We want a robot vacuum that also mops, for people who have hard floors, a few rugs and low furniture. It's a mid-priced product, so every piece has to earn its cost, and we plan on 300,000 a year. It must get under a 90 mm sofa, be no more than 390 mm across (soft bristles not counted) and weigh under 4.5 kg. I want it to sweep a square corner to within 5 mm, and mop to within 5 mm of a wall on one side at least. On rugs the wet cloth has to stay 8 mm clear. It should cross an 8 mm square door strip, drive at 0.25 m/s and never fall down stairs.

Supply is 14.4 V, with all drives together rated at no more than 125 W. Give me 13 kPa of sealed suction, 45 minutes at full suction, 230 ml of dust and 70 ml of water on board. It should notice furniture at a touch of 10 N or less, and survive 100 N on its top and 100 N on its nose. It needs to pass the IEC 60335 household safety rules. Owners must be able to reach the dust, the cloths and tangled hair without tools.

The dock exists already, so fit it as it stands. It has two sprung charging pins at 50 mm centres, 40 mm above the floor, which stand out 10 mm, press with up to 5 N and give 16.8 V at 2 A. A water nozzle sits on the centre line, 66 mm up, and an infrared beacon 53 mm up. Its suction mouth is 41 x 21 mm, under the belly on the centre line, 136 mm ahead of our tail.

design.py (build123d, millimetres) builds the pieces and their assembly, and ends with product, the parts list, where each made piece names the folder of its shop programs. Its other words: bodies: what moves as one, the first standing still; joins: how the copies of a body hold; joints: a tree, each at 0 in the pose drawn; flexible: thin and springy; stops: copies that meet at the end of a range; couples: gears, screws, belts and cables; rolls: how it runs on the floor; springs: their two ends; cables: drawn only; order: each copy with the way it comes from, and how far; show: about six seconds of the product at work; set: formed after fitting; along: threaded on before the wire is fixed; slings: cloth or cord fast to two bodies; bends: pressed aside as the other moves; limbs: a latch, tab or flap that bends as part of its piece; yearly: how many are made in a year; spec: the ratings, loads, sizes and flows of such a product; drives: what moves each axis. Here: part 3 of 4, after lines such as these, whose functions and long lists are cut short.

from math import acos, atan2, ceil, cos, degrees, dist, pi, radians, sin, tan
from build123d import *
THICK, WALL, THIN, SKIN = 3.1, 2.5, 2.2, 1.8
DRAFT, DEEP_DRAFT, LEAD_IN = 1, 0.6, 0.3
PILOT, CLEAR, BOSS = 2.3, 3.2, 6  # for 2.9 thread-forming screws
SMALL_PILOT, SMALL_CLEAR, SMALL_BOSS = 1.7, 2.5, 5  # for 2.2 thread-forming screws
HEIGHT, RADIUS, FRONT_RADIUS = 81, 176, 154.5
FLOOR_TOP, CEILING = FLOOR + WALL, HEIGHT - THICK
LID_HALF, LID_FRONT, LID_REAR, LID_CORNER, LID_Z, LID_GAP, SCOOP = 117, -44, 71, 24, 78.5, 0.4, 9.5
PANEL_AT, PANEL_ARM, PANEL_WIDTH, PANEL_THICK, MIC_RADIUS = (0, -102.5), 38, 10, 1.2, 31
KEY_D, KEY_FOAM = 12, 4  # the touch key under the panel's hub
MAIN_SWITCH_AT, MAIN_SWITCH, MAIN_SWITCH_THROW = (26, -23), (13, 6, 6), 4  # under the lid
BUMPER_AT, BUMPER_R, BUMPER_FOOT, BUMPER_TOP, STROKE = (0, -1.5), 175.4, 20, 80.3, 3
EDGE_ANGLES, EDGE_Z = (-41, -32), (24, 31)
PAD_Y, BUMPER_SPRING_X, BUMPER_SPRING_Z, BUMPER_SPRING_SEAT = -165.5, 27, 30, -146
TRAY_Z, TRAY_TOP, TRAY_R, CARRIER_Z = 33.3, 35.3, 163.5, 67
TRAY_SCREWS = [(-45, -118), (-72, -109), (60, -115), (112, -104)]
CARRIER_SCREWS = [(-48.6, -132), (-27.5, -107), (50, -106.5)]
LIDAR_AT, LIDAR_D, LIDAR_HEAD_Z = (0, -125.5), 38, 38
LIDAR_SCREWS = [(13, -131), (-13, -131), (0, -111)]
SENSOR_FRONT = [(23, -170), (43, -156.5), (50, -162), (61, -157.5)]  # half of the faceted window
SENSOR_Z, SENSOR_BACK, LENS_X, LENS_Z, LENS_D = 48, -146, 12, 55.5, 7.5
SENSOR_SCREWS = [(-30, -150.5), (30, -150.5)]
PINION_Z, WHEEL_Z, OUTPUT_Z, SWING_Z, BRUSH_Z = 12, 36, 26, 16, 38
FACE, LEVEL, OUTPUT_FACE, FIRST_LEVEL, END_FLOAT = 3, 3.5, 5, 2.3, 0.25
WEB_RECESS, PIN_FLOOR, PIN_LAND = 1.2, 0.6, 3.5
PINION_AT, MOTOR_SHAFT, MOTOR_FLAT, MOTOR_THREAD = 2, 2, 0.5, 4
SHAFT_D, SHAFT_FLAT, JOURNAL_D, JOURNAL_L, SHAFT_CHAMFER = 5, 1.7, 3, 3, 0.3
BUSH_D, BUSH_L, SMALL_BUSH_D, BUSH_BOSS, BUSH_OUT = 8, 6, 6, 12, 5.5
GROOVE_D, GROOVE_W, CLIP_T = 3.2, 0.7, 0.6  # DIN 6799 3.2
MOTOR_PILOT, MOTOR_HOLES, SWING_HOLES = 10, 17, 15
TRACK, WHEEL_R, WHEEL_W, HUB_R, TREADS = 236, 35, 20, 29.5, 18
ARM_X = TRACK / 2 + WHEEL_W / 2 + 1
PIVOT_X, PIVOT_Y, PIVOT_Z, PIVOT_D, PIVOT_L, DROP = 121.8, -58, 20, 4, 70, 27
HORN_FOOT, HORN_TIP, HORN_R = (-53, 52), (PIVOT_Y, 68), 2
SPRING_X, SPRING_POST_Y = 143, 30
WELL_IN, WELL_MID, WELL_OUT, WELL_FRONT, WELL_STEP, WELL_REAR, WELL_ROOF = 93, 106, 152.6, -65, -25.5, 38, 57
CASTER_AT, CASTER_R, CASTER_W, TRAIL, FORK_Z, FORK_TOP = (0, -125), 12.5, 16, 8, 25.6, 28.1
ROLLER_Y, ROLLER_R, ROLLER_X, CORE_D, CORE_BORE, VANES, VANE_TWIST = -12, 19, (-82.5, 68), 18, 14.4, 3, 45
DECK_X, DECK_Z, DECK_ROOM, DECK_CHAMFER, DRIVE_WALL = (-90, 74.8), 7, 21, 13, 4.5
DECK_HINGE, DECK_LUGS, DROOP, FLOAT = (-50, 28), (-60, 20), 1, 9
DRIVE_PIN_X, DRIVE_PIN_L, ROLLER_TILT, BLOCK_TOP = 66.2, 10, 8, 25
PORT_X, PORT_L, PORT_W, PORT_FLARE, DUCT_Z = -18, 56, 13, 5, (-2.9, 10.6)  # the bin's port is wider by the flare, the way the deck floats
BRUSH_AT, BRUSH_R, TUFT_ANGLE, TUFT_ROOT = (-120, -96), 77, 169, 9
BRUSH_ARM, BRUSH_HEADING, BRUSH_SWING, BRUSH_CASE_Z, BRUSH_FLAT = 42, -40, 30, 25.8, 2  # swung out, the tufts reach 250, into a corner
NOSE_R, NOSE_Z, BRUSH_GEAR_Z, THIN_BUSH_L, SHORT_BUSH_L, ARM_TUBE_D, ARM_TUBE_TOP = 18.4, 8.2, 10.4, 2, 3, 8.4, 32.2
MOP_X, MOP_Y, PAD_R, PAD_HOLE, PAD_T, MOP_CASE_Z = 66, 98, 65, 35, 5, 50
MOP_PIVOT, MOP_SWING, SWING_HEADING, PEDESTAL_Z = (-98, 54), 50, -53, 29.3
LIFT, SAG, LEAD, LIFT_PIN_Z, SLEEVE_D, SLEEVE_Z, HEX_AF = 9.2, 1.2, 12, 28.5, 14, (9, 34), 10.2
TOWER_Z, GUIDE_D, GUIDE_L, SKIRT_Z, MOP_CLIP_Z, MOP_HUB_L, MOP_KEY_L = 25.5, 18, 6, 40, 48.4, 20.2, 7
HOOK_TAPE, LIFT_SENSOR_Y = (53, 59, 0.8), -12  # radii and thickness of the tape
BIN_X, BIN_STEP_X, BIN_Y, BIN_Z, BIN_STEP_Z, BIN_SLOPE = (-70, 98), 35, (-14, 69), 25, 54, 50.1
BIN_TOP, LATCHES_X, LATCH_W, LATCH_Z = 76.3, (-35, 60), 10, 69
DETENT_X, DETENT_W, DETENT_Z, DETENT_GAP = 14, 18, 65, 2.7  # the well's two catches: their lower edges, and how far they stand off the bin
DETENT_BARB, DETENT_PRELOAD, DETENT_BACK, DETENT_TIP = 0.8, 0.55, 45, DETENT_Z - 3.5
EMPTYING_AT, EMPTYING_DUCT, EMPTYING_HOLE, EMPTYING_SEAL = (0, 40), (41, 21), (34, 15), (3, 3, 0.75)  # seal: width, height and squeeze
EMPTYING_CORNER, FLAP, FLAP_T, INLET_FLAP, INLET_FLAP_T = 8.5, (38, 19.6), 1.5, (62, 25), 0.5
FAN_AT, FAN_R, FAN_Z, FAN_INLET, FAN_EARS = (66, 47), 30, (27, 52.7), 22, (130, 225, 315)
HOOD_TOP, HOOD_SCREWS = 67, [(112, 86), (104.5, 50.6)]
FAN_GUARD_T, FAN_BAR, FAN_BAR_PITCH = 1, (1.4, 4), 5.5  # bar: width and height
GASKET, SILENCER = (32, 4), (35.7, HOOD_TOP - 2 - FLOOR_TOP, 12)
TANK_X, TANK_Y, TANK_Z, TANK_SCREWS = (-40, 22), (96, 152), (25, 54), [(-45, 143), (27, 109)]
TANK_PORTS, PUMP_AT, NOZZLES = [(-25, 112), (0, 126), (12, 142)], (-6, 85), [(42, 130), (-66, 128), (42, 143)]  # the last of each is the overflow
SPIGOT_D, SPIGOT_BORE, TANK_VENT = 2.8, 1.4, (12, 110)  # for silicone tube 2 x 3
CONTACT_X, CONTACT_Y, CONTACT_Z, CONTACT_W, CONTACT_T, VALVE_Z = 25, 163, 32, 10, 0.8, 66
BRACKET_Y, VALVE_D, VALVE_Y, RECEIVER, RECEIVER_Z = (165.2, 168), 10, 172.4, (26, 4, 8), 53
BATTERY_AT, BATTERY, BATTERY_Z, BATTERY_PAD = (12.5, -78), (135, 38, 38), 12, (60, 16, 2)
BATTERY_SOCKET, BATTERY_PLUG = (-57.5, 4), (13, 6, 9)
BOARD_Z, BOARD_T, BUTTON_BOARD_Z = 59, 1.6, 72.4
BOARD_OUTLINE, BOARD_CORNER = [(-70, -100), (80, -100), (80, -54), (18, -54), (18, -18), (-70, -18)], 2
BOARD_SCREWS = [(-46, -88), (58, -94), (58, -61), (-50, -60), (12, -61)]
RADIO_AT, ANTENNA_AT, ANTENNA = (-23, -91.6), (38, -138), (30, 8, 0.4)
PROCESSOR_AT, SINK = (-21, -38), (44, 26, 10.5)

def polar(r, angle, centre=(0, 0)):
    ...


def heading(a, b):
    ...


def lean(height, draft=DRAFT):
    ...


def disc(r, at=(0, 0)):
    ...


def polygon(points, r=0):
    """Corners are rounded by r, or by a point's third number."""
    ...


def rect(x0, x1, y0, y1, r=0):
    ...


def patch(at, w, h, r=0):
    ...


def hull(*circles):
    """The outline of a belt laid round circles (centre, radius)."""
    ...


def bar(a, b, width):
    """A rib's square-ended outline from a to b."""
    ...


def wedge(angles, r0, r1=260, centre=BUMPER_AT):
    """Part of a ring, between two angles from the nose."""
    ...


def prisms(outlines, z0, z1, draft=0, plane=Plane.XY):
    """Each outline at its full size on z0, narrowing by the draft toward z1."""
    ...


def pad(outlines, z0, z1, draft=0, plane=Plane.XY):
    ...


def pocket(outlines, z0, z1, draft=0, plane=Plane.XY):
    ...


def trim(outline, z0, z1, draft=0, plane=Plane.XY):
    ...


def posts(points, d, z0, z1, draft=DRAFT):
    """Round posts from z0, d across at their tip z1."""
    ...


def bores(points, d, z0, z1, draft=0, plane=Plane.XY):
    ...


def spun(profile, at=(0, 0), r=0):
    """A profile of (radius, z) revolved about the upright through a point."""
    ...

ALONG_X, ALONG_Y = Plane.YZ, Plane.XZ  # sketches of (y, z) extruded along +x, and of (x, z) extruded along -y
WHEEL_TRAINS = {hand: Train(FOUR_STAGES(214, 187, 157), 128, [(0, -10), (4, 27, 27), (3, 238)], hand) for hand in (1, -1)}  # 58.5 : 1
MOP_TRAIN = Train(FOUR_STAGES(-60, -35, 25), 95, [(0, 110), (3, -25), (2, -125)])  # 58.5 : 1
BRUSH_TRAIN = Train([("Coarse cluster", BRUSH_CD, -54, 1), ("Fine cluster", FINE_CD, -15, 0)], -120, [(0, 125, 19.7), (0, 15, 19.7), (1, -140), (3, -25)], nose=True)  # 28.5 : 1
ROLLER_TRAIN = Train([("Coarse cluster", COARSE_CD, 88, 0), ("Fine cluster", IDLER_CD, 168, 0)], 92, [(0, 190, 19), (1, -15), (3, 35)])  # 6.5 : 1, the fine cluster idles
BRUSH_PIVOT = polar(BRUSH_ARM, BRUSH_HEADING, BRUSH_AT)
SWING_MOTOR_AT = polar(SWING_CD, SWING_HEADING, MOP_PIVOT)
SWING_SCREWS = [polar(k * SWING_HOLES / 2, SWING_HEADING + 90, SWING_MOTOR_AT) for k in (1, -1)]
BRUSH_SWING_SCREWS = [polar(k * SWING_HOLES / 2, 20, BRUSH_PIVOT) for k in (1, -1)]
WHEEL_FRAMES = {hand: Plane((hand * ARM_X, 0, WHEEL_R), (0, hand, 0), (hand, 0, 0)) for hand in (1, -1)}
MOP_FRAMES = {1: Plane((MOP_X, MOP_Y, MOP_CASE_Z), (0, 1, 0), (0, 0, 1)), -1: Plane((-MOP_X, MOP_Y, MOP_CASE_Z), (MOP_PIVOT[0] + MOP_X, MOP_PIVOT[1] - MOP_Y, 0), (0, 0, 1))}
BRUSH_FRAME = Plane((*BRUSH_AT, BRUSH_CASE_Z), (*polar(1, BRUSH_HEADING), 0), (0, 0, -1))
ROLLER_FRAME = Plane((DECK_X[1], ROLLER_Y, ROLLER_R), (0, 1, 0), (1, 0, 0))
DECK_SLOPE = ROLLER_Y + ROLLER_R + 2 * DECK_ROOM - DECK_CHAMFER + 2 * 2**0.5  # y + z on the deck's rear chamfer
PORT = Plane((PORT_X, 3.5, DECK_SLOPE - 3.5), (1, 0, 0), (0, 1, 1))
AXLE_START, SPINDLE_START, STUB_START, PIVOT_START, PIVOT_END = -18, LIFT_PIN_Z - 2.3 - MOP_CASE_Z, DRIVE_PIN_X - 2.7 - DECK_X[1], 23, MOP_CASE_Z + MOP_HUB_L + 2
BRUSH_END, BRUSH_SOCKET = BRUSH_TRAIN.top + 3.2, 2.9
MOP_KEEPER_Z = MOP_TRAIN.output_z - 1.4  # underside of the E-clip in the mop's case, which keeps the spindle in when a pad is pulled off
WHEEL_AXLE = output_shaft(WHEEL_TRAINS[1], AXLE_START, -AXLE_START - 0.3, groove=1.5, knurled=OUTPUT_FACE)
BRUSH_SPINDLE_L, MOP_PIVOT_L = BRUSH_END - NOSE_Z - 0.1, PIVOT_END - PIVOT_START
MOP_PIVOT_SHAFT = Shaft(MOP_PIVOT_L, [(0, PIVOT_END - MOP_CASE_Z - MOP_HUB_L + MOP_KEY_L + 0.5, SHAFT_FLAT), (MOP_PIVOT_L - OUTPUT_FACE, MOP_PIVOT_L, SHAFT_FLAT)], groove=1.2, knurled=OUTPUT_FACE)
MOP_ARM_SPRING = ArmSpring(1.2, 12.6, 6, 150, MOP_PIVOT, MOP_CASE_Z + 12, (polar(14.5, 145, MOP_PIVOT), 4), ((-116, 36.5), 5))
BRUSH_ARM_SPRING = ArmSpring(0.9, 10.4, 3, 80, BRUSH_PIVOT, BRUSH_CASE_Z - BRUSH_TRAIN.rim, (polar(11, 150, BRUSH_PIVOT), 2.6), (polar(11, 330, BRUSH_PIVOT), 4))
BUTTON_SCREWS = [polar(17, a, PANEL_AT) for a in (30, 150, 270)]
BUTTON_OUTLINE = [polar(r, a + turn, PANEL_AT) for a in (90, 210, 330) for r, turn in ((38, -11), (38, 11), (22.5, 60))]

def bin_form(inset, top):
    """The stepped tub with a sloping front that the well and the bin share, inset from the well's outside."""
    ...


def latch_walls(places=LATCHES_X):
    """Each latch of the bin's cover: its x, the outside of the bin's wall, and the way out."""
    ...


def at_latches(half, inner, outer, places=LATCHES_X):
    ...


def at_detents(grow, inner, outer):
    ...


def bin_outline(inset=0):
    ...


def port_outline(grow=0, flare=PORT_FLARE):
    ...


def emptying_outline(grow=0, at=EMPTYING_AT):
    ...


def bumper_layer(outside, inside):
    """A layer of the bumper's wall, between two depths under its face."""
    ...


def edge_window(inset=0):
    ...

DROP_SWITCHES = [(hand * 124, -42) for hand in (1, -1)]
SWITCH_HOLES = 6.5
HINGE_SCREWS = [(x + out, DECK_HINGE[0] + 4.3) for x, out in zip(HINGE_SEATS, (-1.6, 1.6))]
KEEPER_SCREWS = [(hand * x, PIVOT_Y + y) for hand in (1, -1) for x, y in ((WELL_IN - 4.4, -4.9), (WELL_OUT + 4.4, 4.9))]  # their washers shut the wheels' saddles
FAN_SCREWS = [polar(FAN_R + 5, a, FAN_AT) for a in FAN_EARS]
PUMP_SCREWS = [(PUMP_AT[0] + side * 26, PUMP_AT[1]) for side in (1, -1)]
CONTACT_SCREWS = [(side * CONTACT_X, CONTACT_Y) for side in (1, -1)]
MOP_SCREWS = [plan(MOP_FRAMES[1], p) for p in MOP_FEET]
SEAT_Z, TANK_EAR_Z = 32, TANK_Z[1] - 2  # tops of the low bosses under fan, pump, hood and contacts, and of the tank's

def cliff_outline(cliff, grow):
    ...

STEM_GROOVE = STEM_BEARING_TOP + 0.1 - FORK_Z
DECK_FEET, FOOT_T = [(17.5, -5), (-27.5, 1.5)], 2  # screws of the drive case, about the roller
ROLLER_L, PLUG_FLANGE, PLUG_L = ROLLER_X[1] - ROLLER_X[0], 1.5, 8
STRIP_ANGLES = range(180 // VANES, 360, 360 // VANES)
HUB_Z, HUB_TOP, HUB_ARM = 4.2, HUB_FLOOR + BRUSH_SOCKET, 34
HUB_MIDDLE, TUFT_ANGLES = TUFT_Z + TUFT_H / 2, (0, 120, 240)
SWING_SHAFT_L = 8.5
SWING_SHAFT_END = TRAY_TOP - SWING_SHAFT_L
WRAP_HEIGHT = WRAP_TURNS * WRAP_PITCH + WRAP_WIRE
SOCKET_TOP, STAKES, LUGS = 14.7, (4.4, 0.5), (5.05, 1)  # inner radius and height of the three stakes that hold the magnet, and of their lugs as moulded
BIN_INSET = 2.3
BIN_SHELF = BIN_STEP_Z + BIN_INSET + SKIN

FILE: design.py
FILTER, FILTER_GASKET, BIN_SEAL, SQUEEZE = (50, 58, 10), (4, 3), (2, 3), 0.3  # gasket and seal: width and height
FILTER_Z = BIN_SHELF + FILTER_GASKET[1] * (1 - SQUEEZE)
BIN_LIP = BIN_INSET + SKIN + BIN_SEAL[0] * (1 - SQUEEZE)
EMPTYING_TOP = BIN_Z + BIN_INSET - EMPTYING_SEAL[1] + EMPTYING_SEAL[2]
BIN_SLOPE_INSIDE = (BIN_SLOPE - DECK_SLOPE) / 2**0.5 + BIN_INSET + SKIN
INLET_FLAP_Y, INLET_HINGE, FLAP_LIFT = -3.5, -9, 60


def make_bin():
    with BuildPart() as part:
        add(bin_form(BIN_INSET, BIN_TOP))
        pad(at_latches(LATCH_W / 2, -1, 1.05), BIN_TOP, LATCH_Z, DEEP_DRAFT)  # catches of the cover
        add(bin_form(BIN_INSET + SKIN, HEIGHT), mode=Mode.SUBTRACT)
        weir = FAN_AT[0] - FILTER[0] / 2 - 1.2
        pad(rect(weir - 1, weir + 1, BIN_Y[0] + 17, BIN_Y[1] - 3.4), BIN_SHELF, FILTER_Z + FILTER[2], DRAFT)  # keeps the dust off the filter
        pad(rect(weir, BIN_X[1] - 3.4, FILTER_AT[1] - FILTER[1] / 2 - 1.8, FILTER_AT[1] - FILTER[1] / 2 - 0.2), BIN_SHELF, BIN_SHELF + 5, DRAFT)
        pad(patch((FILTER_AT[0] + FILTER[0] / 2 + 1, FILTER_AT[1]), 1.6, 24), BIN_SHELF, BIN_SHELF + 5, DRAFT)
        posts([(x, y) for x in (-52, 27.5) for y in (32, 58)], 2.5, BIN_Z + BIN_INSET, BIN_Z + 2)  # feet
        pocket(port_outline(), DUCT_Z[1] - 0.6, DUCT_Z[1] + 2.4, plane=PORT)
        bores([FAN_AT], FAN_INLET, BIN_SHELF - SKIN, BIN_SHELF)
        pocket(patch((EMPTYING_AT[0], EMPTYING_AT[1] + 0.8), *EMPTYING_HOLE, EMPTYING_CORNER - 2.5), BIN_Z, BIN_Z + 5)
    return part.part


FILTER_AT = (FAN_AT[0], BIN_Y[1] - 4.7 - FILTER[1] / 2)


def make_bin_cover():
    """Four square-backed latches carry the bin. The rear two are lifted off by their tips, and the cover tilts out of the front two.
    Two detents click under the well's catches and stay bent, so that their sloping backs draw the bin onto its seals."""
    grips, top, crest = [(-30, 28), (8, 28)], BIN_TOP + SKIN, DETENT_GAP + DETENT_BARB
    back = [(d, DETENT_Z + (DETENT_GAP + DETENT_PRELOAD - d) / tan(radians(DETENT_BACK))) for d in (DETENT_GAP - 0.2, crest)]
    detent = [(0.7, BIN_TOP), (2.35, BIN_TOP), *back, (crest, back[1][1] - 0.3), (2.3, DETENT_TIP), (1.2, DETENT_TIP)]
    with BuildPart() as part:
        pad([bin_outline(BIN_INSET), *at_latches(LATCH_W / 2 + 4, -1, 2.9), *at_detents(0, -1, detent[1][0])], BIN_TOP, top)
        for (x, y, out), width in zip(latch_walls([DETENT_X]), at_detents(0, -5, 5)):
            add(prisms(polygon([(y + out * d, z) for d, z in detent]), x - DETENT_W, x + DETENT_W, plane=ALONG_X)[0] & prisms(width, BIN_TOP, DETENT_TIP, DRAFT)[0])
        latch = [(1.4, BIN_TOP), (2.7, BIN_TOP), (2.4, LATCH_Z - 3.2), (1.3, LATCH_Z - 3.2), (0.3, LATCH_Z - 0.6), (0.3, LATCH_Z - 0.1), (1.2, LATCH_Z - 0.1)]
        for (x, y, out), width in zip(latch_walls(), at_latches(LATCH_W / 2, -5, 5)):
            add(prisms(polygon([(y + out * d, z) for d, z in latch]), x - LATCH_W, x + LATCH_W, plane=ALONG_X)[0] & prisms(width, BIN_TOP, LATCH_Z - 5, DRAFT)[0])
        pocket(at_latches(LATCH_W / 2 + 0.6, -0.8, 1.4), BIN_TOP, top, -DRAFT)  # let the cavity form the barbs; outside the seal
        pad(bin_outline(BIN_LIP) - bin_outline(BIN_LIP + 1.4), BIN_TOP, BIN_TOP - BIN_SEAL[1])
        posts([(x, y) for x in (-52, 80) for y in (0, 55)], 4, top, LID_Z - 0.1)  # the lid shuts only over a seated bin
        pad([patch(p, 18, 26, 7) for p in grips], BIN_TOP, top - 9, 5)  # finger pockets
        pocket([patch(p, 14.8, 22.8, 5.4) for p in grips], top, top - 9 + SKIN, 5)
        posts([(FILTER_AT[0] + i * 22.5, FILTER_AT[1] + k * 15) for i in (1, -1) for k in (1, -1)], 2.6, BIN_TOP, FILTER_Z + FILTER[2])  # hold the filter down
    return part.part


def make_filter_gasket():
    """Seals the filter's rim, and keeps a room under all its pleats."""
    (w, h, _), (width, thick) = FILTER, FILTER_GASKET
    with BuildPart() as part:
        pad(patch((0, 0), w, h, 8) - patch((0, 0), w - 2 * width, h - 2 * width, 8 - width), 0, thick)
    return part.part


def make_silencer():
    with BuildPart() as part:
        pad(patch((0, 0), *SILENCER[:2], 2), 0, SILENCER[2])
    return part.part


def make_emptying_flap():
    """Glued along its front edge only: the fan's suction shuts it, the dock's draws it open."""
    with BuildPart() as part:
        pad(patch((0, 0), *FLAP, EMPTYING_CORNER - 1), 0, FLAP_T)
    return part.part


def make_inlet_flap():
    """Glued along its upper edge only: it lies shut on the bin's slope, and the fan's suction lifts it."""
    with BuildPart() as part:
        pad(patch((0, 0), *INLET_FLAP, 3), 0, INLET_FLAP_T)
    return part.part


def make_emptying_gasket():
    """Stands on the bottom cover's duct, and reaches through the well to the bin."""
    with BuildPart() as part:
        pad(emptying_outline(EMPTYING_SEAL[0], (0, 0)) - emptying_outline(0, (0, 0)), 0, EMPTYING_SEAL[1])
    return part.part


def make_fan_guard():
    """Keeps fingers off the impeller while the bin is out. Its bars reach into the fan's inlet, and centre it."""
    (width, high), top, r = FAN_BAR, FAN_GUARD_T, FAN_INLET / 2
    bars = [patch((k * FAN_BAR_PITCH, 0), width, 2 * r + 2) for k in (-1, 0, 1)]
    with BuildPart() as part:
        pad(disc(GASKET[0] / 2) - disc(r - 0.1), top, 0, DRAFT)
        pad(bars, top, top - high, DRAFT)
        pocket(disc(GASKET[0] / 2) - disc(r - 0.1), 0, top - high, -DRAFT)
    return part.part


def make_fan_gasket():
    with BuildPart() as part:
        pad(disc(GASKET[0] / 2) - disc(FAN_INLET / 2), 0, GASKET[1])
    return part.part


HOOD_WALLS = [[(101, 81), (149, 81)], [(101, 55.5), (110, 55.5), (120, 43), (163, 43)]]


def make_exhaust_hood():
    roof = HOOD_TOP - 2
    with BuildPart() as part:
        pad(polygon([(100.3, 82.4), (149.4, 82.4), (159, 64), (165.5, 41.6), (118.9, 41.6), (109.5, 50.6), (100.3, 50.6)]), roof, HOOD_TOP)
        for wall in HOOD_WALLS:
            pad([bar(a, b, 2.2) for a, b in zip(wall, wall[1:])], roof, FLOOR_TOP, DEEP_DRAFT)
        posts(HOOD_WALLS[1][1:-1], 1.5, roof, FLOOR_TOP, DEEP_DRAFT)
        pad(rect(100.7, 102.7, 55.5, 81), roof, FAN_Z[1] - 2.8, DRAFT)  # closes over and beside the fan's spout
        pad(rect(100.6, 102.8, 77, 81), roof, FAN_Z[0] + 3.2, DEEP_DRAFT)
        posts(HOOD_SCREWS, 10, HOOD_TOP, SEAT_Z, DEEP_DRAFT)
        bores(HOOD_SCREWS, 7.2, HOOD_TOP, SEAT_Z + 2, DEEP_DRAFT)
        bores(HOOD_SCREWS, CLEAR, SEAT_Z, HOOD_TOP)
    return part.part


def tank_outline(inset=0):
    return rect(TANK_X[0] + inset, TANK_X[1] - inset, TANK_Y[0] + inset, TANK_Y[1] - inset, 7 - inset)


def make_tank():
    with BuildPart() as part:
        pad(tank_outline(), TANK_Z[1], TANK_Z[0], DRAFT)
        pad([hull((p, 3.8), ((p[0] + (6 if p[0] < 0 else -6), p[1]), 3.8)) for p in TANK_SCREWS], TANK_EAR_Z, TANK_Z[1])
        pocket(tank_outline(SKIN), TANK_Z[1], TANK_Z[0] + SKIN, DRAFT)
        bores(TANK_SCREWS, CLEAR, TANK_EAR_Z, TANK_Z[1])
    return part.part


def make_tank_lid():
    top = TANK_Z[1] + SKIN
    with BuildPart() as part:
        pad(tank_outline(), TANK_Z[1], top)
        pad(tank_outline(SKIN + 0.08) - tank_outline(SKIN + 1.4), TANK_Z[1], TANK_Z[1] - 2)
        r = SPIGOT_D / 2
        add([spun([(0, top), (r, top), (r - 0.05, top + 2.4), (r + 0.15, top + 2.6), (r - 0.15, top + 5), (0, top + 5)], p) for p in TANK_PORTS])  # barbed
        posts(TANK_PORTS[:1], 5.4, TANK_Z[1], TANK_Z[0] + SKIN + 1.5, DEEP_DRAFT)  # dip tube
        bores(TANK_PORTS[:1], 3.3, TANK_Z[0], TANK_Z[1], DEEP_DRAFT)
        bores(TANK_PORTS, SPIGOT_BORE, TANK_Z[1] - 1, top + 5)
        bores([TANK_VENT], 2, TANK_Z[1], top)
    return part.part


CONTACT_FOOT, CONTACT_REACH, CONTACT_RISE, CONTACT_BEND = 4.5, 6.6, 14, 1


def make_charging_contact():
    t, r = CONTACT_T, CONTACT_BEND
    with BuildPart() as part:
        pad(polygon([(-CONTACT_FOOT, 0), (CONTACT_REACH, 0, r + t), (CONTACT_REACH, CONTACT_RISE), (CONTACT_REACH - t, CONTACT_RISE), (CONTACT_REACH - t, t, r), (-CONTACT_FOOT, t)]), -CONTACT_W / 2, CONTACT_W / 2, plane=ALONG_X)
        bores([(0, 0)], CLEAR, 0, t)
    return part.part


def make_main_board():
    with BuildPart() as part:
        pad(polygon(BOARD_OUTLINE, BOARD_CORNER), 0, BOARD_T)
        bores(BOARD_SCREWS, CLEAR, 0, BOARD_T)
    return part.part

def sink_section():
    (_, width, high), fins = SINK, 7
    pitch = (width - 1.6) / (fins - 1)
    gaps = [[(x - pitch / 2 + 0.8, high), (x - pitch / 2 + 0.8, 3), (x + pitch / 2 - 0.8, 3), (x + pitch / 2 - 0.8, high)] for x in (pitch * (k - (fins - 2) / 2) for k in range(fins - 1))]
    return [(width / 2, high), (width / 2, 0), (-width / 2, 0), (-width / 2, high), *[p for gap in gaps for p in gap]]


def make_heat_sink():
    with BuildPart() as part:
        pad(polygon(sink_section()), -SINK[0] / 2, SINK[0] / 2, plane=ALONG_X)
    return part.part


def make_button_board():
    with BuildPart() as part:
        pad(polygon(BUTTON_OUTLINE), 0, BOARD_T)
        bores(BUTTON_SCREWS, SMALL_CLEAR, 0, BOARD_T)
    return part.part


# ---------------------------------------------------------------- bought parts and springs


def turned_part(profile):
    with BuildPart() as part:
        add(spun(profile))
    return part.part


def sleeve(bore, d, length):
    return turned_part([(bore / 2, 0), (d / 2, 0), (d / 2, length), (bore / 2, length)])


def dowel(d, length):
    return turned_part([(0, 0), (d / 2 - 0.2, 0), (d / 2, 0.2), (d / 2, length - 0.2), (d / 2 - 0.2, length), (0, length)])


def pan_screw(d, length, head, high, point):
    tip = [(0.1 * d, -length), (d / 2, 0.8 * d - length)] if point else [(0.38 * d, -length), (d / 2, 0.3 - length)]
    with BuildPart() as part:
        add(spun([(0, -length), *tip, (d / 2, 0), (head / 2, 0), (head / 2, 0.55 * high), (0.32 * head, high), (0, high)]))
        pocket(patch((0, 0), 0.5 * head, 0.13 * head) + patch((0, 0), 0.13 * head, 0.5 * head), high, 0.45 * high)
    return part.part


def tapping(d, length):
    return pan_screw(d, length, *{2.2: (4.2, 1.8), 2.9: (5.5, 2.4)}[d], point=True)


def machine_screw(length):
    return pan_screw(2.5, length, 5, 2.1, point=False)


def flush_screw(d, length, head, point):
    tip = [(0.1 * d, -length), (d / 2, 0.8 * d - length)] if point else [(0.38 * d, -length), (d / 2, 0.3 - length)]
    with BuildPart() as part:
        add(spun([(0, -length), *tip, (d / 2, (d - head) / 2 - 0.15), (head / 2, -0.15), (head / 2, 0), (0, 0)]))
        pocket(patch((0, 0), 0.5 * head, 0.13 * head) + patch((0, 0), 0.13 * head, 0.5 * head), 0, -0.8)
    return part.part


def e_clip():
    with BuildPart() as part:
        pad(disc(3.5) - disc(GROOVE_D / 2) - rect(0, 4, -1.35, 1.35), 0, CLIP_T)
    return part.part


def tapped(points, z0, z1):
    return [{"male": False, "d": 2.5, "pitch": 0.45, "from": [*p, z0], "to": [*p, z1]} for p in points]


def face_holes(pitch):
    return [(side * pitch / 2, 0) for side in (1, -1)]


WHEEL_MOTOR, BRUSH_MOTOR, MOP_MOTOR, ROLLER_MOTOR, SWING_MOTOR = (24.4, 30.8), (24.4, 18), (28, 18), (27.7, 38), (20, 30)  # can's diameter and length


def motor_can(d, length, encoder=False, driver=False):
    """Face on z = 0, with two M2.5 holes; the terminals stand at the back."""
    with BuildPart() as part:
        add(spun([(1.02, 1.5), (MOTOR_PILOT / 2, 1.5), (MOTOR_PILOT / 2, 0), (d / 2, 0, 0.8), (d / 2, -length, 0.5), (1.02, -length)]))
        bores(face_holes(MOTOR_HOLES), 2.5, 0, -MOTOR_THREAD)
        if encoder:
            pad(disc(11.5) - disc(2), -length, -length - 1.2)
            pad(patch((0, -8.6), 8, 3.4), -length - 1.2, -length - 3.6)  # Hall sensors and socket
        elif driver:
            pad(patch((0, 8), 8, 4), -length, -length - 2)  # five-pole socket of the driver inside
        else:
            pad([patch((0, side * 8), 2.4, 0.5) for side in (1, -1)], -length, -length - 2)
    return part.part


def motor_shaft(length, encoder=False):
    with BuildPart() as part:
        pad(disc(MOTOR_SHAFT / 2), PINION_AT + LEVEL, -length - (4 if encoder else 0))
        pocket(rect(MOTOR_FLAT, 2, -2, 2), PINION_AT, PINION_AT + LEVEL)
        if encoder:
            pad(disc(6), -length - 1.6, -length - 3.6)  # eight-pole magnet
    return part.part


def swing_motor():
    d, length = SWING_MOTOR
    with BuildPart() as part:
        add(spun([(0, -8), (2.03, -8), (2.03, 1.5), (3.5, 1.5), (3.5, 0), (d / 2, 0, 0.4), (d / 2, -length, 0.5), (0, -length)]))
        bores(face_holes(SWING_HOLES), 2.5, 0, -MOTOR_THREAD)
        pad([patch((0, side * 6), 2.4, 0.5) for side in (1, -1)], -length, -length - 2)
    return part.part


def swing_shaft():
    with BuildPart() as part:
        pad(disc(2), -7.9, SWING_SHAFT_L)
        pocket(rect(1.5, 3, -3, 3), 3, SWING_SHAFT_L)
        bores([(0, 0)], 2, SWING_SHAFT_L, SWING_SHAFT_L - 6)
    return part.part


def switch_body():
    with BuildPart() as part:
        pad(patch((0, 0), 12.8, 5.8), -3.25, 3.25)
        bores(face_holes(SWITCH_HOLES), 2, -3.25, 3.25)
    return part.part


def switch_lever():
    with BuildPart() as part:
        pad(polygon([(-6, -2.9), (-4, -2.9), (7.5, -7.6), (7.43, -7.79), (-4.04, -3.1), (-6, -3.1)]), -1.9, 1.9)
    return part.part


def main_switch():
    length, width, high = MAIN_SWITCH
    with BuildPart() as part:
        pad(patch((0, 0), length, width), 0, -high)
        pad(patch((0, 0), length + 3, width + 2, 1), 0, 0.6)
        pocket(patch((0, 0), 4 + MAIN_SWITCH_THROW, 3.2), 0.6, -2)
        pocket(patch((0, 0), 4 + MAIN_SWITCH_THROW, 4.8), -0.9, -2)
    return part.part


def main_switch_knob():
    with BuildPart() as part:
        pad(patch((MAIN_SWITCH_THROW / 2, 0), 4, 3.1), -1, 2.1)
        pad(patch((MAIN_SWITCH_THROW / 2, 0), 4, 4.7), -1.95, -0.95)
    return part.part


def antenna():
    with BuildPart() as part:
        pad(patch((0, 0), *ANTENNA[:2], 1), 0, ANTENNA[2])
    return part.part


def dock_receiver():
    """Two receivers with a wall between them, so that the beacon's middle is found."""
    width, depth, high = RECEIVER
    with BuildPart() as part:
        pad(patch((0, 0), width, high, 1), 0, depth)
        pocket([patch((side * 6, 0), 10, 5, 1) for side in (1, -1)], depth, 1.5)
    return part.part


def refill_valve():
    """From its mouth inward; the flange takes the push of the dock's nozzle."""
    r, flange = VALVE_D / 2, VALVE_Y - BRACKET_Y[1] + lean(VALVE_Z - VALVE_D / 2 - 1.5 - FLOOR_TOP, DEEP_DRAFT)
    return turned_part([(1, 3), (4, 0), (r, 0), (r, flange - 1.5), (r + 1.5, flange - 1.5), (r + 1.5, flange), (r, flange), (r, 9), (1.4, 10), (1.4, 12.4), (1.65, 12.5), (1.3, 15), (1, 15)])


def lift_sensor():
    face = LIFT_SENSOR_Y + lean(MOP_CASE_Z - TOWER_Z - 6, DEEP_DRAFT)
    with BuildPart() as part:
        pad(rect(-3, 3, face - 2.4, face), TOWER_Z, TOWER_Z + 6)
    return part.part


def battery_plug(tight=0):
    """Keyed by a cut corner. Its socket is the same shape, a little tight."""
    x, y = (BATTERY_PLUG[0] - tight) / 2, (BATTERY_PLUG[1] - tight) / 2
    with BuildPart() as part:
        pad(polygon([(-x, -y), (x, -y), (x, y), (2 - x, y), (-x, y - 2)]), -4, BATTERY_PLUG[2] - 4)
    return part.part


def lidar_base():
    z = LIDAR_HEAD_Z + 9.5
    with BuildPart() as part:
        add(spun([(0, z + 8), (3.03, z + 8), (3.03, z), (LIDAR_D / 2, z, 1), (LIDAR_D / 2, CARRIER_Z), (0, CARRIER_Z)], LIDAR_AT))
        bores(LIDAR_SCREWS, 2.5, CARRIER_Z, CARRIER_Z - 5)
    return part.part


def lidar_head():
    with BuildPart() as part:
        add(spun([(0, 0), (17, 0, 1), (17, 9), (3, 9), (3, 17.4), (0, 17.4)]))
        bores([(side * 5, 4.5) for side in (1, -1)], 6, 14, 20, plane=ALONG_Y)  # laser and receiver
    return part.part


def obstacle_sensor():
    with BuildPart() as part:
        pad([rect(-56, 56, -153, -148, 1), rect(-19, 19, -166.5, -150, 1)], SENSOR_Z + 2, CARRIER_Z)
        pad([disc(LENS_D / 2 - 0.1, (side * LENS_X, LENS_Z)) for side in (1, -1)], 166, 168.3, plane=ALONG_Y)
        bores(SENSOR_SCREWS, 2.5, CARRIER_Z, CARRIER_Z - 5)
    return part.part


def edge_sensor():
    with BuildPart() as part:
        add(bumper_layer(THIN + 0.03, THIN + 2.4))
        trim(wedge((EDGE_ANGLES[0] - 1.2, EDGE_ANGLES[1] + 0.3), 160), EDGE_Z[0] - 1.5, EDGE_Z[1] + 1.5)
        add(edge_window(0.1) & prisms(disc(174, BUMPER_AT), *EDGE_Z)[0])
    return part.part


def cliff_sensor():
    with BuildPart() as part:
        pad(cliff_outline((0, 0, 0), 0), 14, FLOOR_TOP)
        pad(cliff_outline((0, 0, 0), 1.5), FLOOR_TOP, FLOOR_TOP + 1.5)
        bores(face_holes(6), 4, 14, 15.5)  # emitter and receiver
    return part.part


def fan_housing():
    z0, z1 = FAN_Z
    ears = [polar(FAN_R + 5, a) for a in FAN_EARS]
    with BuildPart() as part:
        add(spun([(0, z0), (FAN_R, z0, 3), (FAN_R, z1, 3), (0, z1)]))
        pad(rect(0, 36.5, 10.2, 29.8), z0 + 3.2, z1 - 3.2)
        pad([hull((ear, 3.8), (polar(FAN_R - 4, a), 5)) for ear, a in zip(ears, FAN_EARS)], SEAT_Z + 1, SEAT_Z + 3)
        pocket([disc(FAN_R - 1.5), rect(0, 37, 11.7, 28.2)], z0 + 11, z1 - 4.7)
        bores([(0, 0)], FAN_INLET, z1, z1 - 5)
        bores([(0, 0)], 3.04, z0 + 11, z0 + 2)
        bores(ears, CLEAR, SEAT_Z, SEAT_Z + 3)
    return part.part


def fan_impeller():
    z = FAN_Z[0] + 11.3
    with BuildPart() as part:
        pad(disc(1.5), FAN_Z[0] + 2.1, z + 5)
        pad(disc(22), z, z + 1.2)
        pad([bar(polar(9, a), polar(21.5, a + 35), 0.9) for a in range(0, 360, 40)], z + 1.2, z + 9)
    return part.part


def dust_filter():
    w, h, t = FILTER
    with BuildPart() as part:
        pad(patch((0, 0), w, h, 8), 0, t)
        pocket([patch((x, 0), 1, h - 10) for x in range(-20, 21, 2)], t, 1.5)  # pleats
    return part.part


def bin_seal():
    with BuildPart() as part:
        pad(bin_outline(BIN_LIP - BIN_SEAL[0]) - bin_outline(BIN_LIP), BIN_TOP - BIN_SEAL[1], BIN_TOP)
    return part.part


def battery_pad():
    with BuildPart() as part:
        pad(patch((0, 0), *BATTERY_PAD[:2], 2), 0, BATTERY_PAD[2])
    return part.part


def pump():
    with BuildPart() as part:
        pad(patch((0, 0), 40, 17, 3), SEAT_Z - 4, SEAT_Z + 15)
        pad(patch((0, 0), 60, 8, 3.5), SEAT_Z, SEAT_Z + 2)
        posts([(-13, 0), (3, 0), (13, 0)], 3, SEAT_Z + 15, SEAT_Z + 20)
        bores(face_holes(52), CLEAR, SEAT_Z, SEAT_Z + 2)
    return part.part


def processor():
    with BuildPart() as part:
        pad(patch((0, 0), 9, 9), 0, 0.9)
    return part.part


def key_foam():
    with BuildPart() as part:
        pad(patch((0, 0), KEY_FOAM, KEY_FOAM), 0, HEIGHT - PANEL_THICK - BUTTON_BOARD_Z - BOARD_T)
    return part.part


def battery():
    with BuildPart() as part:
        pad(patch((0, BATTERY[2] / 2), BATTERY[1] - 0.2, BATTERY[2], 8), -BATTERY[0] / 2, BATTERY[0] / 2, plane=ALONG_X)
        add(Pos(*BATTERY_SOCKET, BATTERY[2]) * battery_plug(0.06), mode=Mode.SUBTRACT)
    return part.part


WHEEL_SPRING = {"wire": 0.7, "outer": 7.5, "active_coils": 31, "free_length": 33, "fitted_length": SPRING_POST_Y - PIVOT_Y - 3.8, "ends": "hooks"}
BUMPER_SPRING = {"wire": 0.5, "outer": 6, "active_coils": 10, "free_length": 25, "fitted_length": BUMPER_SPRING_SEAT - PAD_Y - 0.1, "ends": "closed"}
MOP_SPRING = {"wire": 0.5, "outer": 6.8, "active_coils": 5.5, "free_length": 20.5, "fitted_length": MOP_CLIP_Z + GROOVE_W - CLIP_T - SLEEVE_Z[1], "ends": "closed"}


def coil(spring):
    return sleeve(spring["outer"] - 2 * spring["wire"], spring["outer"], spring["fitted_length"])


def make_wheel_spring():
    return coil(WHEEL_SPRING)


def make_bumper_spring():
    return coil(BUMPER_SPRING)


def make_mop_spring():
    return coil(MOP_SPRING)


def make_mop_arm_spring():
    return MOP_ARM_SPRING.solid()


def make_brush_arm_spring():
    return BRUSH_ARM_SPRING.solid()


# ---------------------------------------------------------------- where every copy stands, and how it goes in

PLACES, BODIES, JOINS, JOINTS, COUPLES, DRIVES, STOPS, SPRINGS, BENDS, LIMBS = {}, {"chassis": []}, [], [], [], [], [], [], [], []
UP, DOWN, FRONT, REAR, LEFT, RIGHT = (0, 0, 1), (0, 0, -1), (0, -1, 0), (0, 1, 0), (1, 0, 0), (-1, 0, 0)
FLIP, HERE = Rot(180, 0, 0), Location()
SIDES = {1: "left", -1: "right"}


def put(piece, place=HERE, body="chassis", **joined):
    """Places a copy and gives its name; press="Post-1" and the like join it."""
    PLACES.setdefault(piece, []).append(place)
    name = f"{piece}-{len(PLACES[piece])}"
    BODIES.setdefault(body, []).append(name)
    JOINS.extend([name, other, how] for how, other in joined.items())
    return name


def pointing(origin, way, x=None):
    return Location(Plane(origin, x_dir=x, z_dir=way))


def screws(kind, points, z, body="chassis", frame=HERE, below=False):
    return [put(kind, frame * Pos(*p, z) * (FLIP if below else HERE), body) for p in points]


def step(names, way=None, travel=80):
    return {"put": [names] if isinstance(names, str) else names} | ({"from": list(way), "travel": travel} if way else {})


def group(name, steps, way, travel=80):
    return [{"group": name, "steps": steps}, step("@" + name, way, travel)]


def hinge(name, on, at, axis, **more):
    JOINTS.append({"name": name, "type": "hinge", "on": on, "moves": name, "at": list(at), "axis": list(axis), **more})


def mesh(turn, teeth, at, mate_teeth, mate_at):
    """How a mate stands so that its gap faces a tooth of the gear that stands at turn."""
    line = heading(at, mate_at)
    return line + 180 + 180 / mate_teeth + (line - turn) * teeth / mate_teeth


def gearbox(name, train, frame, body, case, lid, motor, shaft, shaft_place, drive, shaft_steps=None):
    """Motor, gear train and output of the hinge of that name. Gives the copies of case, lid and shaft, and the steps that build the box."""
    local, out, back = Location(frame), tuple(frame.z_dir), tuple(-frame.z_dir)
    at = lambda p, z=0, turn=0: local * Pos(*p, z) * Rot(0, 0, turn)
    case, lid, shaft = put(case, local, body), put(lid, local, body), put(shaft, local * shaft_place, name)
    hinge(name, body, frame.origin, out)
    kind, teeth, z = train.output
    gear = put(kind, at((0, 0), z), name, press=shaft)
    output, driver, turn, centre, clusters = gear, name, 0, (0, 0), []
    for k, (kind, p, z) in enumerate(train.gears):
        idles = k and z == train.gears[k - 1][2]
        joint, meshing = f"{name} gear {k + 1}", WHEEL_Z if idles else PINION_Z
        turn = mesh(turn, teeth, centre, meshing, p)
        clusters.append(put(kind, at(p, z, turn), joint))
        hinge(joint, body, at(p, z).position, out)
        COUPLES.append({"follows": joint, "drive": driver, "ratio": -teeth / meshing, "between": [clusters[-1], gear]})
        gear, driver, teeth, centre = clusters[-1], joint, WHEEL_Z, p
    turn = mesh(turn, teeth, centre, PINION_Z, train.motor)
    can, rotor = put(motor, at(train.motor, 0, train.motor_turn), body), put(motor + " shaft", at(train.motor, 0, turn), name + " rotor")
    pinion = put("Pinion", at(train.motor, PINION_AT, turn), name + " rotor", glue=rotor)
    hinge(name + " rotor", body, at(train.motor).position, out)
    COUPLES.append({"follows": name + " rotor", "drive": driver, "ratio": -WHEEL_Z / PINION_Z, "between": [pinion, gear]})
    DRIVES.append({"joint": name, "by": [can, rotor], **drive})
    if train is BRUSH_TRAIN:
        first = [step(put("Thin bush", at((0, 0), NOSE_Z), body, press=case), out, 15)]
        lid_steps = [step(lid), step(put("Short bush", at((0, 0), train.top - SHORT_BUSH_L), body, press=lid), back, 12)]
        lid_screws = screws("Flush screw", train.ears, train.top - 0.05, body, local)
    else:
        first = [step(put("Bush", at((0, 0), -BUSH_OUT if train is ROLLER_TRAIN else 0), body, press=case), back, 40)]
        lid_steps = [step(lid), step(put("Small bush", at((0, 0), train.rim - END_FLOAT + 0.2), body, press=lid), back, 20)]
        lid_screws = screws("Small screw", train.ears, train.top, body, local)
    steps = [step(case), *first, *group(name + " motor", [step([can, rotor]), step(pinion, out, 10)], back, 45),
             step(screws("Motor screw", train.motor_screws, SKIN, body, local), out, 25),  # with thread locker
             step([put(f"Gear pin {train.pin_l}", at(p, PIN_FLOOR), body) for p in train.pins], out, 25),
             *[step(copy, out, 25) for copy in clusters[::-1]],
             *([*shaft_steps(shaft), step(output, out, 25)] if shaft_steps else group(name + " output", [step(shaft), step(output, back if train is BRUSH_TRAIN else out, 15)], out, 45)),
             *group(name + " lid", lid_steps, out, 30), step(lid_screws, out, 15)]
    return case, lid, shaft, steps


def switch(place, presser):
    body = put("Microswitch", place, glue=CHASSIS)  # heat-staked on its two pegs
    lever = put("Microswitch lever", place)
    BENDS.append([lever, presser])
    return step([body, lever], UP, 20)


def spring(piece, sizes, start, way, fixed, moving):
    copy = put(piece, pointing(start, way), fixed)
    SPRINGS.append({"copy": copy, "from": [fixed, list(start)], "to": [moving, [p + w * sizes["fitted_length"] for p, w in zip(start, way)]]})
    return copy


def sprung_arm(name, piece, coil, swing, arm, shaft):
    """The driven joint of that name only draws the arm in. The spring presses it out, and gives when the arm meets something."""
    give, place = name + " give", Pos(*coil.pivot, coil.z) * Rot(0, 0, coil.start)
    hinge(give, name, (*coil.pivot, coil.z), UP, range=[-swing, 0], after={name: swing})
    STOPS.extend({"joint": give, "at": at, "between": [arm, shaft]} for at in (-swing, 0))
    copy, (low, high) = put(piece, place), (list((place * Pos(tip)).position) for tip in coil.tips)
    SPRINGS.append({"copy": copy, "from": ["chassis", high], "to": [give, low]})
    return copy


def wheel_module(hand):
    side, frame, (inward, outward) = SIDES[hand], WHEEL_FRAMES[hand], (RIGHT, LEFT)[::hand]
    arm, wheel, local = f"{side} suspension", f"{side} wheel", Location(frame)
    hinge(arm, "chassis", (hand * ARM_X, PIVOT_Y, PIVOT_Z), RIGHT, range=[0, DROP], lifted=True)
    case, _, _, steps = gearbox(wheel, WHEEL_TRAINS[hand], frame, arm, f"{side.title()} wheel arm", f"{side.title()} arm lid", "Wheel motor", "Wheel axle", Pos(0, 0, AXLE_START), {"rated": 0.2, "peak": 0.5, "speed": 492})
    centre = local * Pos(0, 0, -WHEEL_W / 2 - 1)
    hub = put("Wheel hub", centre, wheel)
    tyre = put("Tyre", centre, wheel, overmould=hub)
    clip = put("E-clip", local * Pos(0, 0, AXLE_START + WHEEL_AXLE.groove + GROOVE_W - CLIP_T), wheel)
    pin = put("Pivot pin", pointing((hand * (PIVOT_X - PIVOT_L / 2), PIVOT_Y, PIVOT_Z), outward))
    steps += [*group(wheel, [step(hub), step(tyre, inward, 25)], inward, 60), {"put": [clip], "path": [list(-5.5 * frame.x_dir), list(-20 * frame.z_dir)]}, step(pin, outward, 70)]
    STOPS.extend({"joint": arm, "at": at, "between": [case, CHASSIS]} for at in (0, DROP))
    coil_spring = spring("Wheel spring", WHEEL_SPRING, (hand * SPRING_X, SPRING_POST_Y - 2, HORN_TIP[1]), FRONT, "chassis", arm)
    x, y = DROP_SWITCHES[hand < 0]
    keepers, seat = KEEPER_SCREWS[:2] if hand > 0 else KEEPER_SCREWS[2:], PIVOT_Z - PIVOT_D / 2 - 0.8
    return [*group(f"{side} wheel module", steps, DOWN, 70), step([put("Hinge washer", Pos(*p, seat)) for p in keepers], DOWN, 30), step(screws("Short screw", keepers, seat, below=True), DOWN, 30),
            step(coil_spring, UP, 20), switch(pointing((x, y, WELL_ROOF + THIN + 3.25), (0, 0, hand), REAR), case)]


def caster():
    stand = Pos(*CASTER_AT, 0)
    hinge("caster swivel", "chassis", (*CASTER_AT, FORK_TOP), UP)
    hinge("caster wheel", "caster swivel", (CASTER_AT[0], CASTER_AT[1] + TRAIL, CASTER_R), LEFT)
    fork = put("Caster fork", stand, "caster swivel")
    stem = put("Caster stem", stand * Pos(0, 0, FORK_Z), "caster swivel", press=fork)
    wheel = put("Caster wheel", stand * pointing((0, TRAIL, CASTER_R), LEFT), "caster wheel")
    axle = put("Caster axle", stand * pointing((-11, TRAIL, CASTER_R), LEFT), "caster swivel", press=fork)
    clip = put("E-clip", stand * Pos(0, 0, FORK_Z + STEM_GROOVE + 0.05), "caster swivel")
    return [*group("caster", [step(fork), step(stem, DOWN, 30), step(wheel, DOWN, 25), step(axle, LEFT, 35)], DOWN, 35), step(clip, RIGHT, 10)]


def roller_module():
    """Steps for the deck with its drive, and for the roller, which goes in from below, idle end last."""
    hinge("deck", "chassis", (0, *DECK_HINGE), LEFT, range=[-DROOP, FLOAT], holds_by="load", lifted=True)  # it rests on the roller's vanes, and the floor lifts it
    deck = put("Roller deck", HERE, "deck")
    STOPS.extend({"joint": "deck", "at": at, "between": [deck, CHASSIS]} for at in (-DROOP, FLOAT))
    along = lambda x, way=LEFT: pointing((x, ROLLER_Y, ROLLER_R), way, REAR)
    core = put("Roller core", along(sum(ROLLER_X) / 2), "roller")
    vanes = put("Roller vanes", along(sum(ROLLER_X) / 2), "roller", overmould=core)
    drive_plug = put("Drive plug", along(ROLLER_X[1] - PLUG_FLANGE, RIGHT), "roller", weld=core)
    idle_plug = put("Idle plug", along(ROLLER_X[0] + PLUG_FLANGE), "roller", weld=core)
    idle_pin = put("Idle pin", along(ROLLER_X[0] - 3.2), "roller", press=idle_plug)
    block = put("Idle block", pointing((DECK_X[0] + 2.4, 0, 0), LEFT, REAR), "deck")
    bush = put("Small bush", along(DECK_X[0] + 2.4 + 4.7 - JOURNAL_L), "deck", press=block)
    rows = [(put("Bristle strip", along(sum(ROLLER_X) / 2) * Rot(0, 0, a), "roller", snap=vanes), a + VANE_TWIST / 2) for a in STRIP_ANGLES]
    roller = [step(core), step(vanes, LEFT, 160), *[step(strip, (0, *polar(1, a)), 15) for strip, a in rows], step(drive_plug, LEFT, 15), step(idle_plug, RIGHT, 15), step(idle_pin, RIGHT, 15), *group("idle bearing", [step(block), step(bush, LEFT, 10)], RIGHT, 15)]
    *_, stub, box = gearbox("roller", ROLLER_TRAIN, ROLLER_FRAME, "deck", "Drive case", "Drive lid", "Roller motor", "Roller stub", Pos(0, 0, STUB_START), {"rated": 0.05, "peak": 0.13, "speed": 7200})
    pin = put("Hinge pin", pointing((sum(DECK_LUGS) / 2 - 45, *DECK_HINGE), LEFT))
    box.append(step(put("Drive pin", pointing((DRIVE_PIN_X, ROLLER_Y - DRIVE_PIN_L / 2, ROLLER_R), REAR), "roller", press=stub), REAR, 12))
    steps = [step(deck), *group("roller drive", box, LEFT, 45), step(screws("Small screw", DECK_FEET, FOOT_T, "deck", Location(ROLLER_FRAME)), LEFT, 25), step(pin, RIGHT, 120)]
    top = DECK_HINGE[1] + 1.55
    tilted = {"turn": {"at": [DRIVE_PIN_X - 1.7, ROLLER_Y, ROLLER_R], "axis": list(FRONT), "angle": ROLLER_TILT}, "path": [[-5.2, 0, -lean(5.2, ROLLER_TILT)], [0, 0, -45]]}
    return ([*group("roller module", steps, UP), step([put("Hinge washer", Pos(*p, top)) for p in HINGE_SCREWS], UP, 50), step(screws("Screw", HINGE_SCREWS, top + 0.8), UP, 50)],
            [{"group": "brush roller", "steps": roller}, step("@brush roller") | tilted, step(put("Roller guard", HERE, "deck", snap=deck), DOWN, 25)])


def mop_module(hand):
    side, frame = SIDES[hand], MOP_FRAMES[hand]
    body, spin, lift, stand = "chassis" if hand > 0 else "mop arm give", f"{side} mop", f"{side} mop lift", Location(frame) * Pos(0, 0, -MOP_CASE_Z)
    if hand < 0:
        hinge("mop arm", "chassis", (*MOP_PIVOT, MOP_CASE_Z), UP, range=[0, MOP_SWING])
    lift_sleeve = put(f"{side.title()} lift sleeve", stand, lift)
    magnet = put("Sleeve magnet", stand * Pos(0, 0, SOCKET_TOP), lift, stake=lift_sleeve)

    def spindle_steps(spindle):
        pin = put("Cross pin", stand * pointing((-2.4, 0, LIFT_PIN_Z), LEFT), spin, press=spindle)
        clip = put("E-clip", stand * Pos(0, 0, MOP_CLIP_Z + GROOVE_W - CLIP_T), spin)
        keeper = put("E-clip", Location(frame) * Pos(0, 0, MOP_KEEPER_Z), spin)
        coil_spring = spring("Mop spring", MOP_SPRING, (frame.origin.X, frame.origin.Y, MOP_CLIP_Z + GROOVE_W - CLIP_T), DOWN, spin, lift)
        tower = "Fixed mop case-1" if hand > 0 else "Mop arm-1"
        wrap = put("Wrap spring", stand * Pos(0, 0, TOWER_Z + GUIDE_L) * (HERE if hand > 0 else Pos(0, 0, WRAP_HEIGHT) * FLIP), body)  # turned over, it holds the other way
        guide, sensor = put("Sleeve bush", stand * Pos(0, 0, TOWER_Z), body, press=tower), put("Lift sensor", stand, body, glue=tower)
        inner = [step(spindle), step(pin, frame.x_dir, 12), step(lift_sleeve, UP, 70), step(magnet, DOWN, 15), step(coil_spring, UP, 45), step(clip, -frame.x_dir, 10)]
        return [step(wrap, DOWN, 15), step(guide, DOWN, 12), step(sensor, -frame.y_dir, 10), *group(spin + " spindle", inner, DOWN, 55),
                {"put": [keeper], "path": [list(-5.5 * frame.x_dir), list(20 * frame.z_dir)]}]

    drive = {"rated": 0.2, "peak": 0.28, "speed": 1200}
    case, _, _, steps = gearbox(spin, MOP_TRAIN, frame, body, "Fixed mop case" if hand > 0 else "Mop arm", "Mop lid", "Mop motor", "Mop spindle", Pos(0, 0, SPINDLE_START), drive, spindle_steps)
    JOINTS.append({"name": lift, "type": "screw", "on": spin, "moves": lift, "at": [frame.origin.X, frame.origin.Y, LIFT_PIN_Z], "axis": [0, 0, 1], "pitch": -hand * LEAD,
                   "holds_by": [f"Wrap spring-{1 + (hand < 0)}", lift_sleeve], "range": sorted([0, -hand * 360 * LIFT / LEAD])})
    STOPS.extend({"joint": lift, "at": at, "between": [lift_sleeve, f"Cross pin-{1 + (hand < 0)}"]} for at in JOINTS[-1]["range"])
    carrier = put("Mop carrier", stand, lift)
    mate = put("Magnet", stand * Pos(0, 0, SOCKET_TOP - 2), lift, glue=carrier, magnet=magnet)
    tape = put("Hook tape", stand * Pos(0, 0, PAD_T), lift, glue=carrier)
    cloth = put("Mop pad", stand, lift, glue=tape)
    pad_steps = group(spin + " pad", [step(carrier), step(mate, UP, 10), step(tape, DOWN, 10), step(cloth, DOWN, 10)], DOWN, 25)
    if hand > 0:
        return [*group("left mop module", steps, UP), step(screws("Screw", MOP_SCREWS, MOP_CASE_Z + SKIN), UP, 40)], pad_steps
    line, body = heading((-MOP_X, MOP_Y), MOP_PIVOT), "mop arm"
    upright = Pos(*MOP_PIVOT, PIVOT_START) * Rot(0, 0, line)
    pivot = put("Mop pivot", upright * Pos(0, 0, MOP_PIVOT_L) * FLIP, body)
    clip = put("E-clip", upright * Pos(0, 0, MOP_PIVOT_L - MOP_PIVOT_SHAFT.groove - GROOVE_W) * Rot(0, 0, 180), body)
    gear = put("Output gear", upright, body, press=pivot)
    bushes = [put("Bush", Pos(*MOP_PIVOT, z), press=CHASSIS) for z in (MOP_CASE_Z - 0.2 - BUSH_L, PIVOT_START + OUTPUT_FACE + 0.2)]
    turn, seat = mesh(line, OUTPUT_Z, MOP_PIVOT, SWING_Z, SWING_MOTOR_AT), Pos(*SWING_MOTOR_AT, PEDESTAL_Z + THIN)
    can, shaft = put("Swing motor", seat * Rot(0, 0, SWING_HEADING + 90) * FLIP), put("Swing motor shaft", seat * Rot(0, 0, turn) * FLIP, "swing pinion")
    pinion = put("Swing pinion", Pos(*SWING_MOTOR_AT, PIVOT_START) * Rot(0, 0, turn), "swing pinion", glue=shaft)
    hinge("swing pinion", "chassis", seat.position, UP)
    COUPLES.append({"follows": "swing pinion", "drive": body, "ratio": -OUTPUT_Z / SWING_Z, "between": [pinion, gear]})
    DRIVES.append({"joint": body, "by": [can, shaft], "rated": 0.2, "peak": 0.4, "speed": 60})
    steps.append(step(put("Bush", Pos(*MOP_PIVOT, MOP_CASE_Z), "mop arm give", press=case), DOWN, 30))
    arm_spring = sprung_arm(body, "Mop arm spring", MOP_ARM_SPRING, MOP_SWING, case, pivot)
    return [step(bushes[0], UP, 30), step(bushes[1], DOWN, 25), step([can, shaft], UP, 50), step(screws("Motor screw", SWING_SCREWS, PEDESTAL_Z, below=True), DOWN, 25), step(pinion, DOWN, 20),
            *group("mop pivot", [step(pivot), step(gear, DOWN, 10)], DOWN, 50), *group("right mop module", steps, UP), step(clip, (*polar(1, line), 0), 8), step(arm_spring, UP, 20)], pad_steps


def brush_module():
    """Steps for the gear motor on the tray, for the arm, and for the brush."""
    hinge("brush arm", "chassis", (*BRUSH_PIVOT, TRAY_Z), UP, range=[0, BRUSH_SWING])
    seat = Pos(*BRUSH_PIVOT, TRAY_TOP)
    can, shaft = put("Swing motor", seat * Rot(0, 0, 20) * FLIP), put("Swing motor shaft", seat * Rot(0, 0, BRUSH_HEADING) * FLIP, "brush arm")
    DRIVES.append({"joint": "brush arm", "by": [can, shaft], "rated": 0.13, "peak": 0.26, "speed": 98})
    _, arm, _, steps = gearbox("side brush", BRUSH_TRAIN, BRUSH_FRAME, "brush arm give", "Brush gear case", "Brush arm", "Brush motor", "Brush spindle", Pos(0, 0, BRUSH_END) * FLIP, {"rated": 0.04, "peak": 0.1, "speed": 1680})
    arm_spring = sprung_arm("brush arm", "Brush arm spring", BRUSH_ARM_SPRING, BRUSH_SWING, arm, shaft)
    stand = Pos(*BRUSH_AT, 0)
    hub = put("Brush hub", stand * Rot(0, 0, TUFT_ANGLE), "side brush")
    tufts = [put("Tuft", stand * Rot(0, 0, TUFT_ANGLE + a), "side brush") for a in TUFT_ANGLES]
    JOINS.extend([hub, copy, "overmould"] for copy in tufts)
    return ([step([can, shaft], UP, 45), step(screws("Motor screw", BRUSH_SWING_SCREWS, TRAY_Z, below=True), DOWN, 15)],
            [*group("brush module", [*steps, step(arm_spring, UP, 30)], DOWN, 60), step(screws("Arm screw", [BRUSH_PIVOT], SWING_SHAFT_END, "brush arm", below=True), DOWN, 30)],
            [*group("brush", [step(hub), *[step(copy, (*polar(1, TUFT_ANGLE + a), 0), 30) for copy, a in zip(tufts, TUFT_ANGLES)]], DOWN, 15), step(screws("Brush screw", [BRUSH_AT], HUB_Z + 0.1, "side brush", below=True), DOWN, 15)])


def optics(swing_steps):
    tray, carrier = put("Slot tray"), put("Sensor carrier")
    base, head = put("Lidar"), put("Lidar head", Pos(*LIDAR_AT, LIDAR_HEAD_Z), "lidar")
    hinge("lidar", "chassis", (*LIDAR_AT, LIDAR_HEAD_Z + 12), UP)
    DRIVES.append({"joint": "lidar", "by": [base, head], "rated": 0.002, "peak": 0.004, "speed": 1800})
    window, sensor = put("Sensor window", glue=carrier), put("Obstacle sensor")
    steps = [step(carrier), step(put("Antenna", Pos(*ANTENNA_AT, CARRIER_Z + 2), glue=carrier), UP, 5), step([base, head], DOWN, 35), step(sensor, DOWN, 25), step(screws("Motor screw", LIDAR_SCREWS + SENSOR_SCREWS, CARRIER_Z + 2), UP, 15), step(window, DOWN, 25),
             step([put("Lens", pointing((side * LENS_X, SENSOR_FRONT[0][1] + 0.25, LENS_Z), REAR), glue=window) for side in (1, -1)], FRONT, 10)]
    return [*group("tray", [step(tray), *swing_steps], UP), step(screws("Screw", TRAY_SCREWS, TRAY_TOP), UP, 50), *group("optics", steps, UP), step(screws("Screw", CARRIER_SCREWS, CARRIER_Z + 2), UP, 20)]

def air_and_water():
    housing, impeller = put("Fan", Pos(*FAN_AT, 0)), put("Fan impeller", Pos(*FAN_AT, 0), "fan")
    hinge("fan", "chassis", (*FAN_AT, FAN_Z[0] + 6), UP)
    DRIVES.append({"joint": "fan", "by": [housing, impeller], "rated": 0.012, "peak": 0.02, "speed": 270000})
    tank, hood = put("Tank"), put("Exhaust hood")
    silencer = put("Silencer", pointing((126, 62, (HOOD_TOP - 2 + FLOOR_TOP) / 2), LEFT, REAR), glue=hood)
    return [step([put("Fan mount", Pos(*p, SEAT_Z)) for p in FAN_SCREWS], UP, 50), step([housing, impeller], UP), step(screws("Screw", FAN_SCREWS, SEAT_Z + 3), UP, 50),
            step(guard := put("Fan guard", Pos(*FAN_AT, FAN_Z[1]), glue=housing), UP, 30), step(put("Fan gasket", Pos(*FAN_AT, FAN_Z[1] + FAN_GUARD_T), glue=guard), UP, 30),
            *group("exhaust", [step(hood), step(silencer, DOWN, 45)], UP), step(screws("Screw", HOOD_SCREWS, SEAT_Z + 2), UP, 50),
            *group("water tank", [step(tank), step(lid := put("Tank lid", weld=tank), UP, 40), step(put("Vent membrane", Pos(*TANK_VENT, TANK_Z[1] + SKIN), weld=lid), UP, 5)], UP), step(put("Pump", Pos(*PUMP_AT, 0)), UP), step(screws("Screw", TANK_SCREWS, TANK_Z[1]) + screws("Screw", PUMP_SCREWS, SEAT_Z + 2), UP, 50),
            step([put("Charging contact", Pos(*p, SEAT_Z)) for p in CONTACT_SCREWS], UP, 50), step(screws("Short screw", CONTACT_SCREWS, SEAT_Z + CONTACT_T), UP, 50),
            step(put("Dock receiver", pointing((0, BRACKET_Y[1] - lean(RECEIVER_Z - RECEIVER[2] / 2 - FLOOR_TOP, DEEP_DRAFT), RECEIVER_Z), REAR, LEFT), glue=CHASSIS), REAR, 15),
            step(put("Refill valve", pointing((0, VALVE_Y, VALVE_Z), FRONT), glue=CHASSIS), UP, 20)]  # the tubes go on now, while all is open
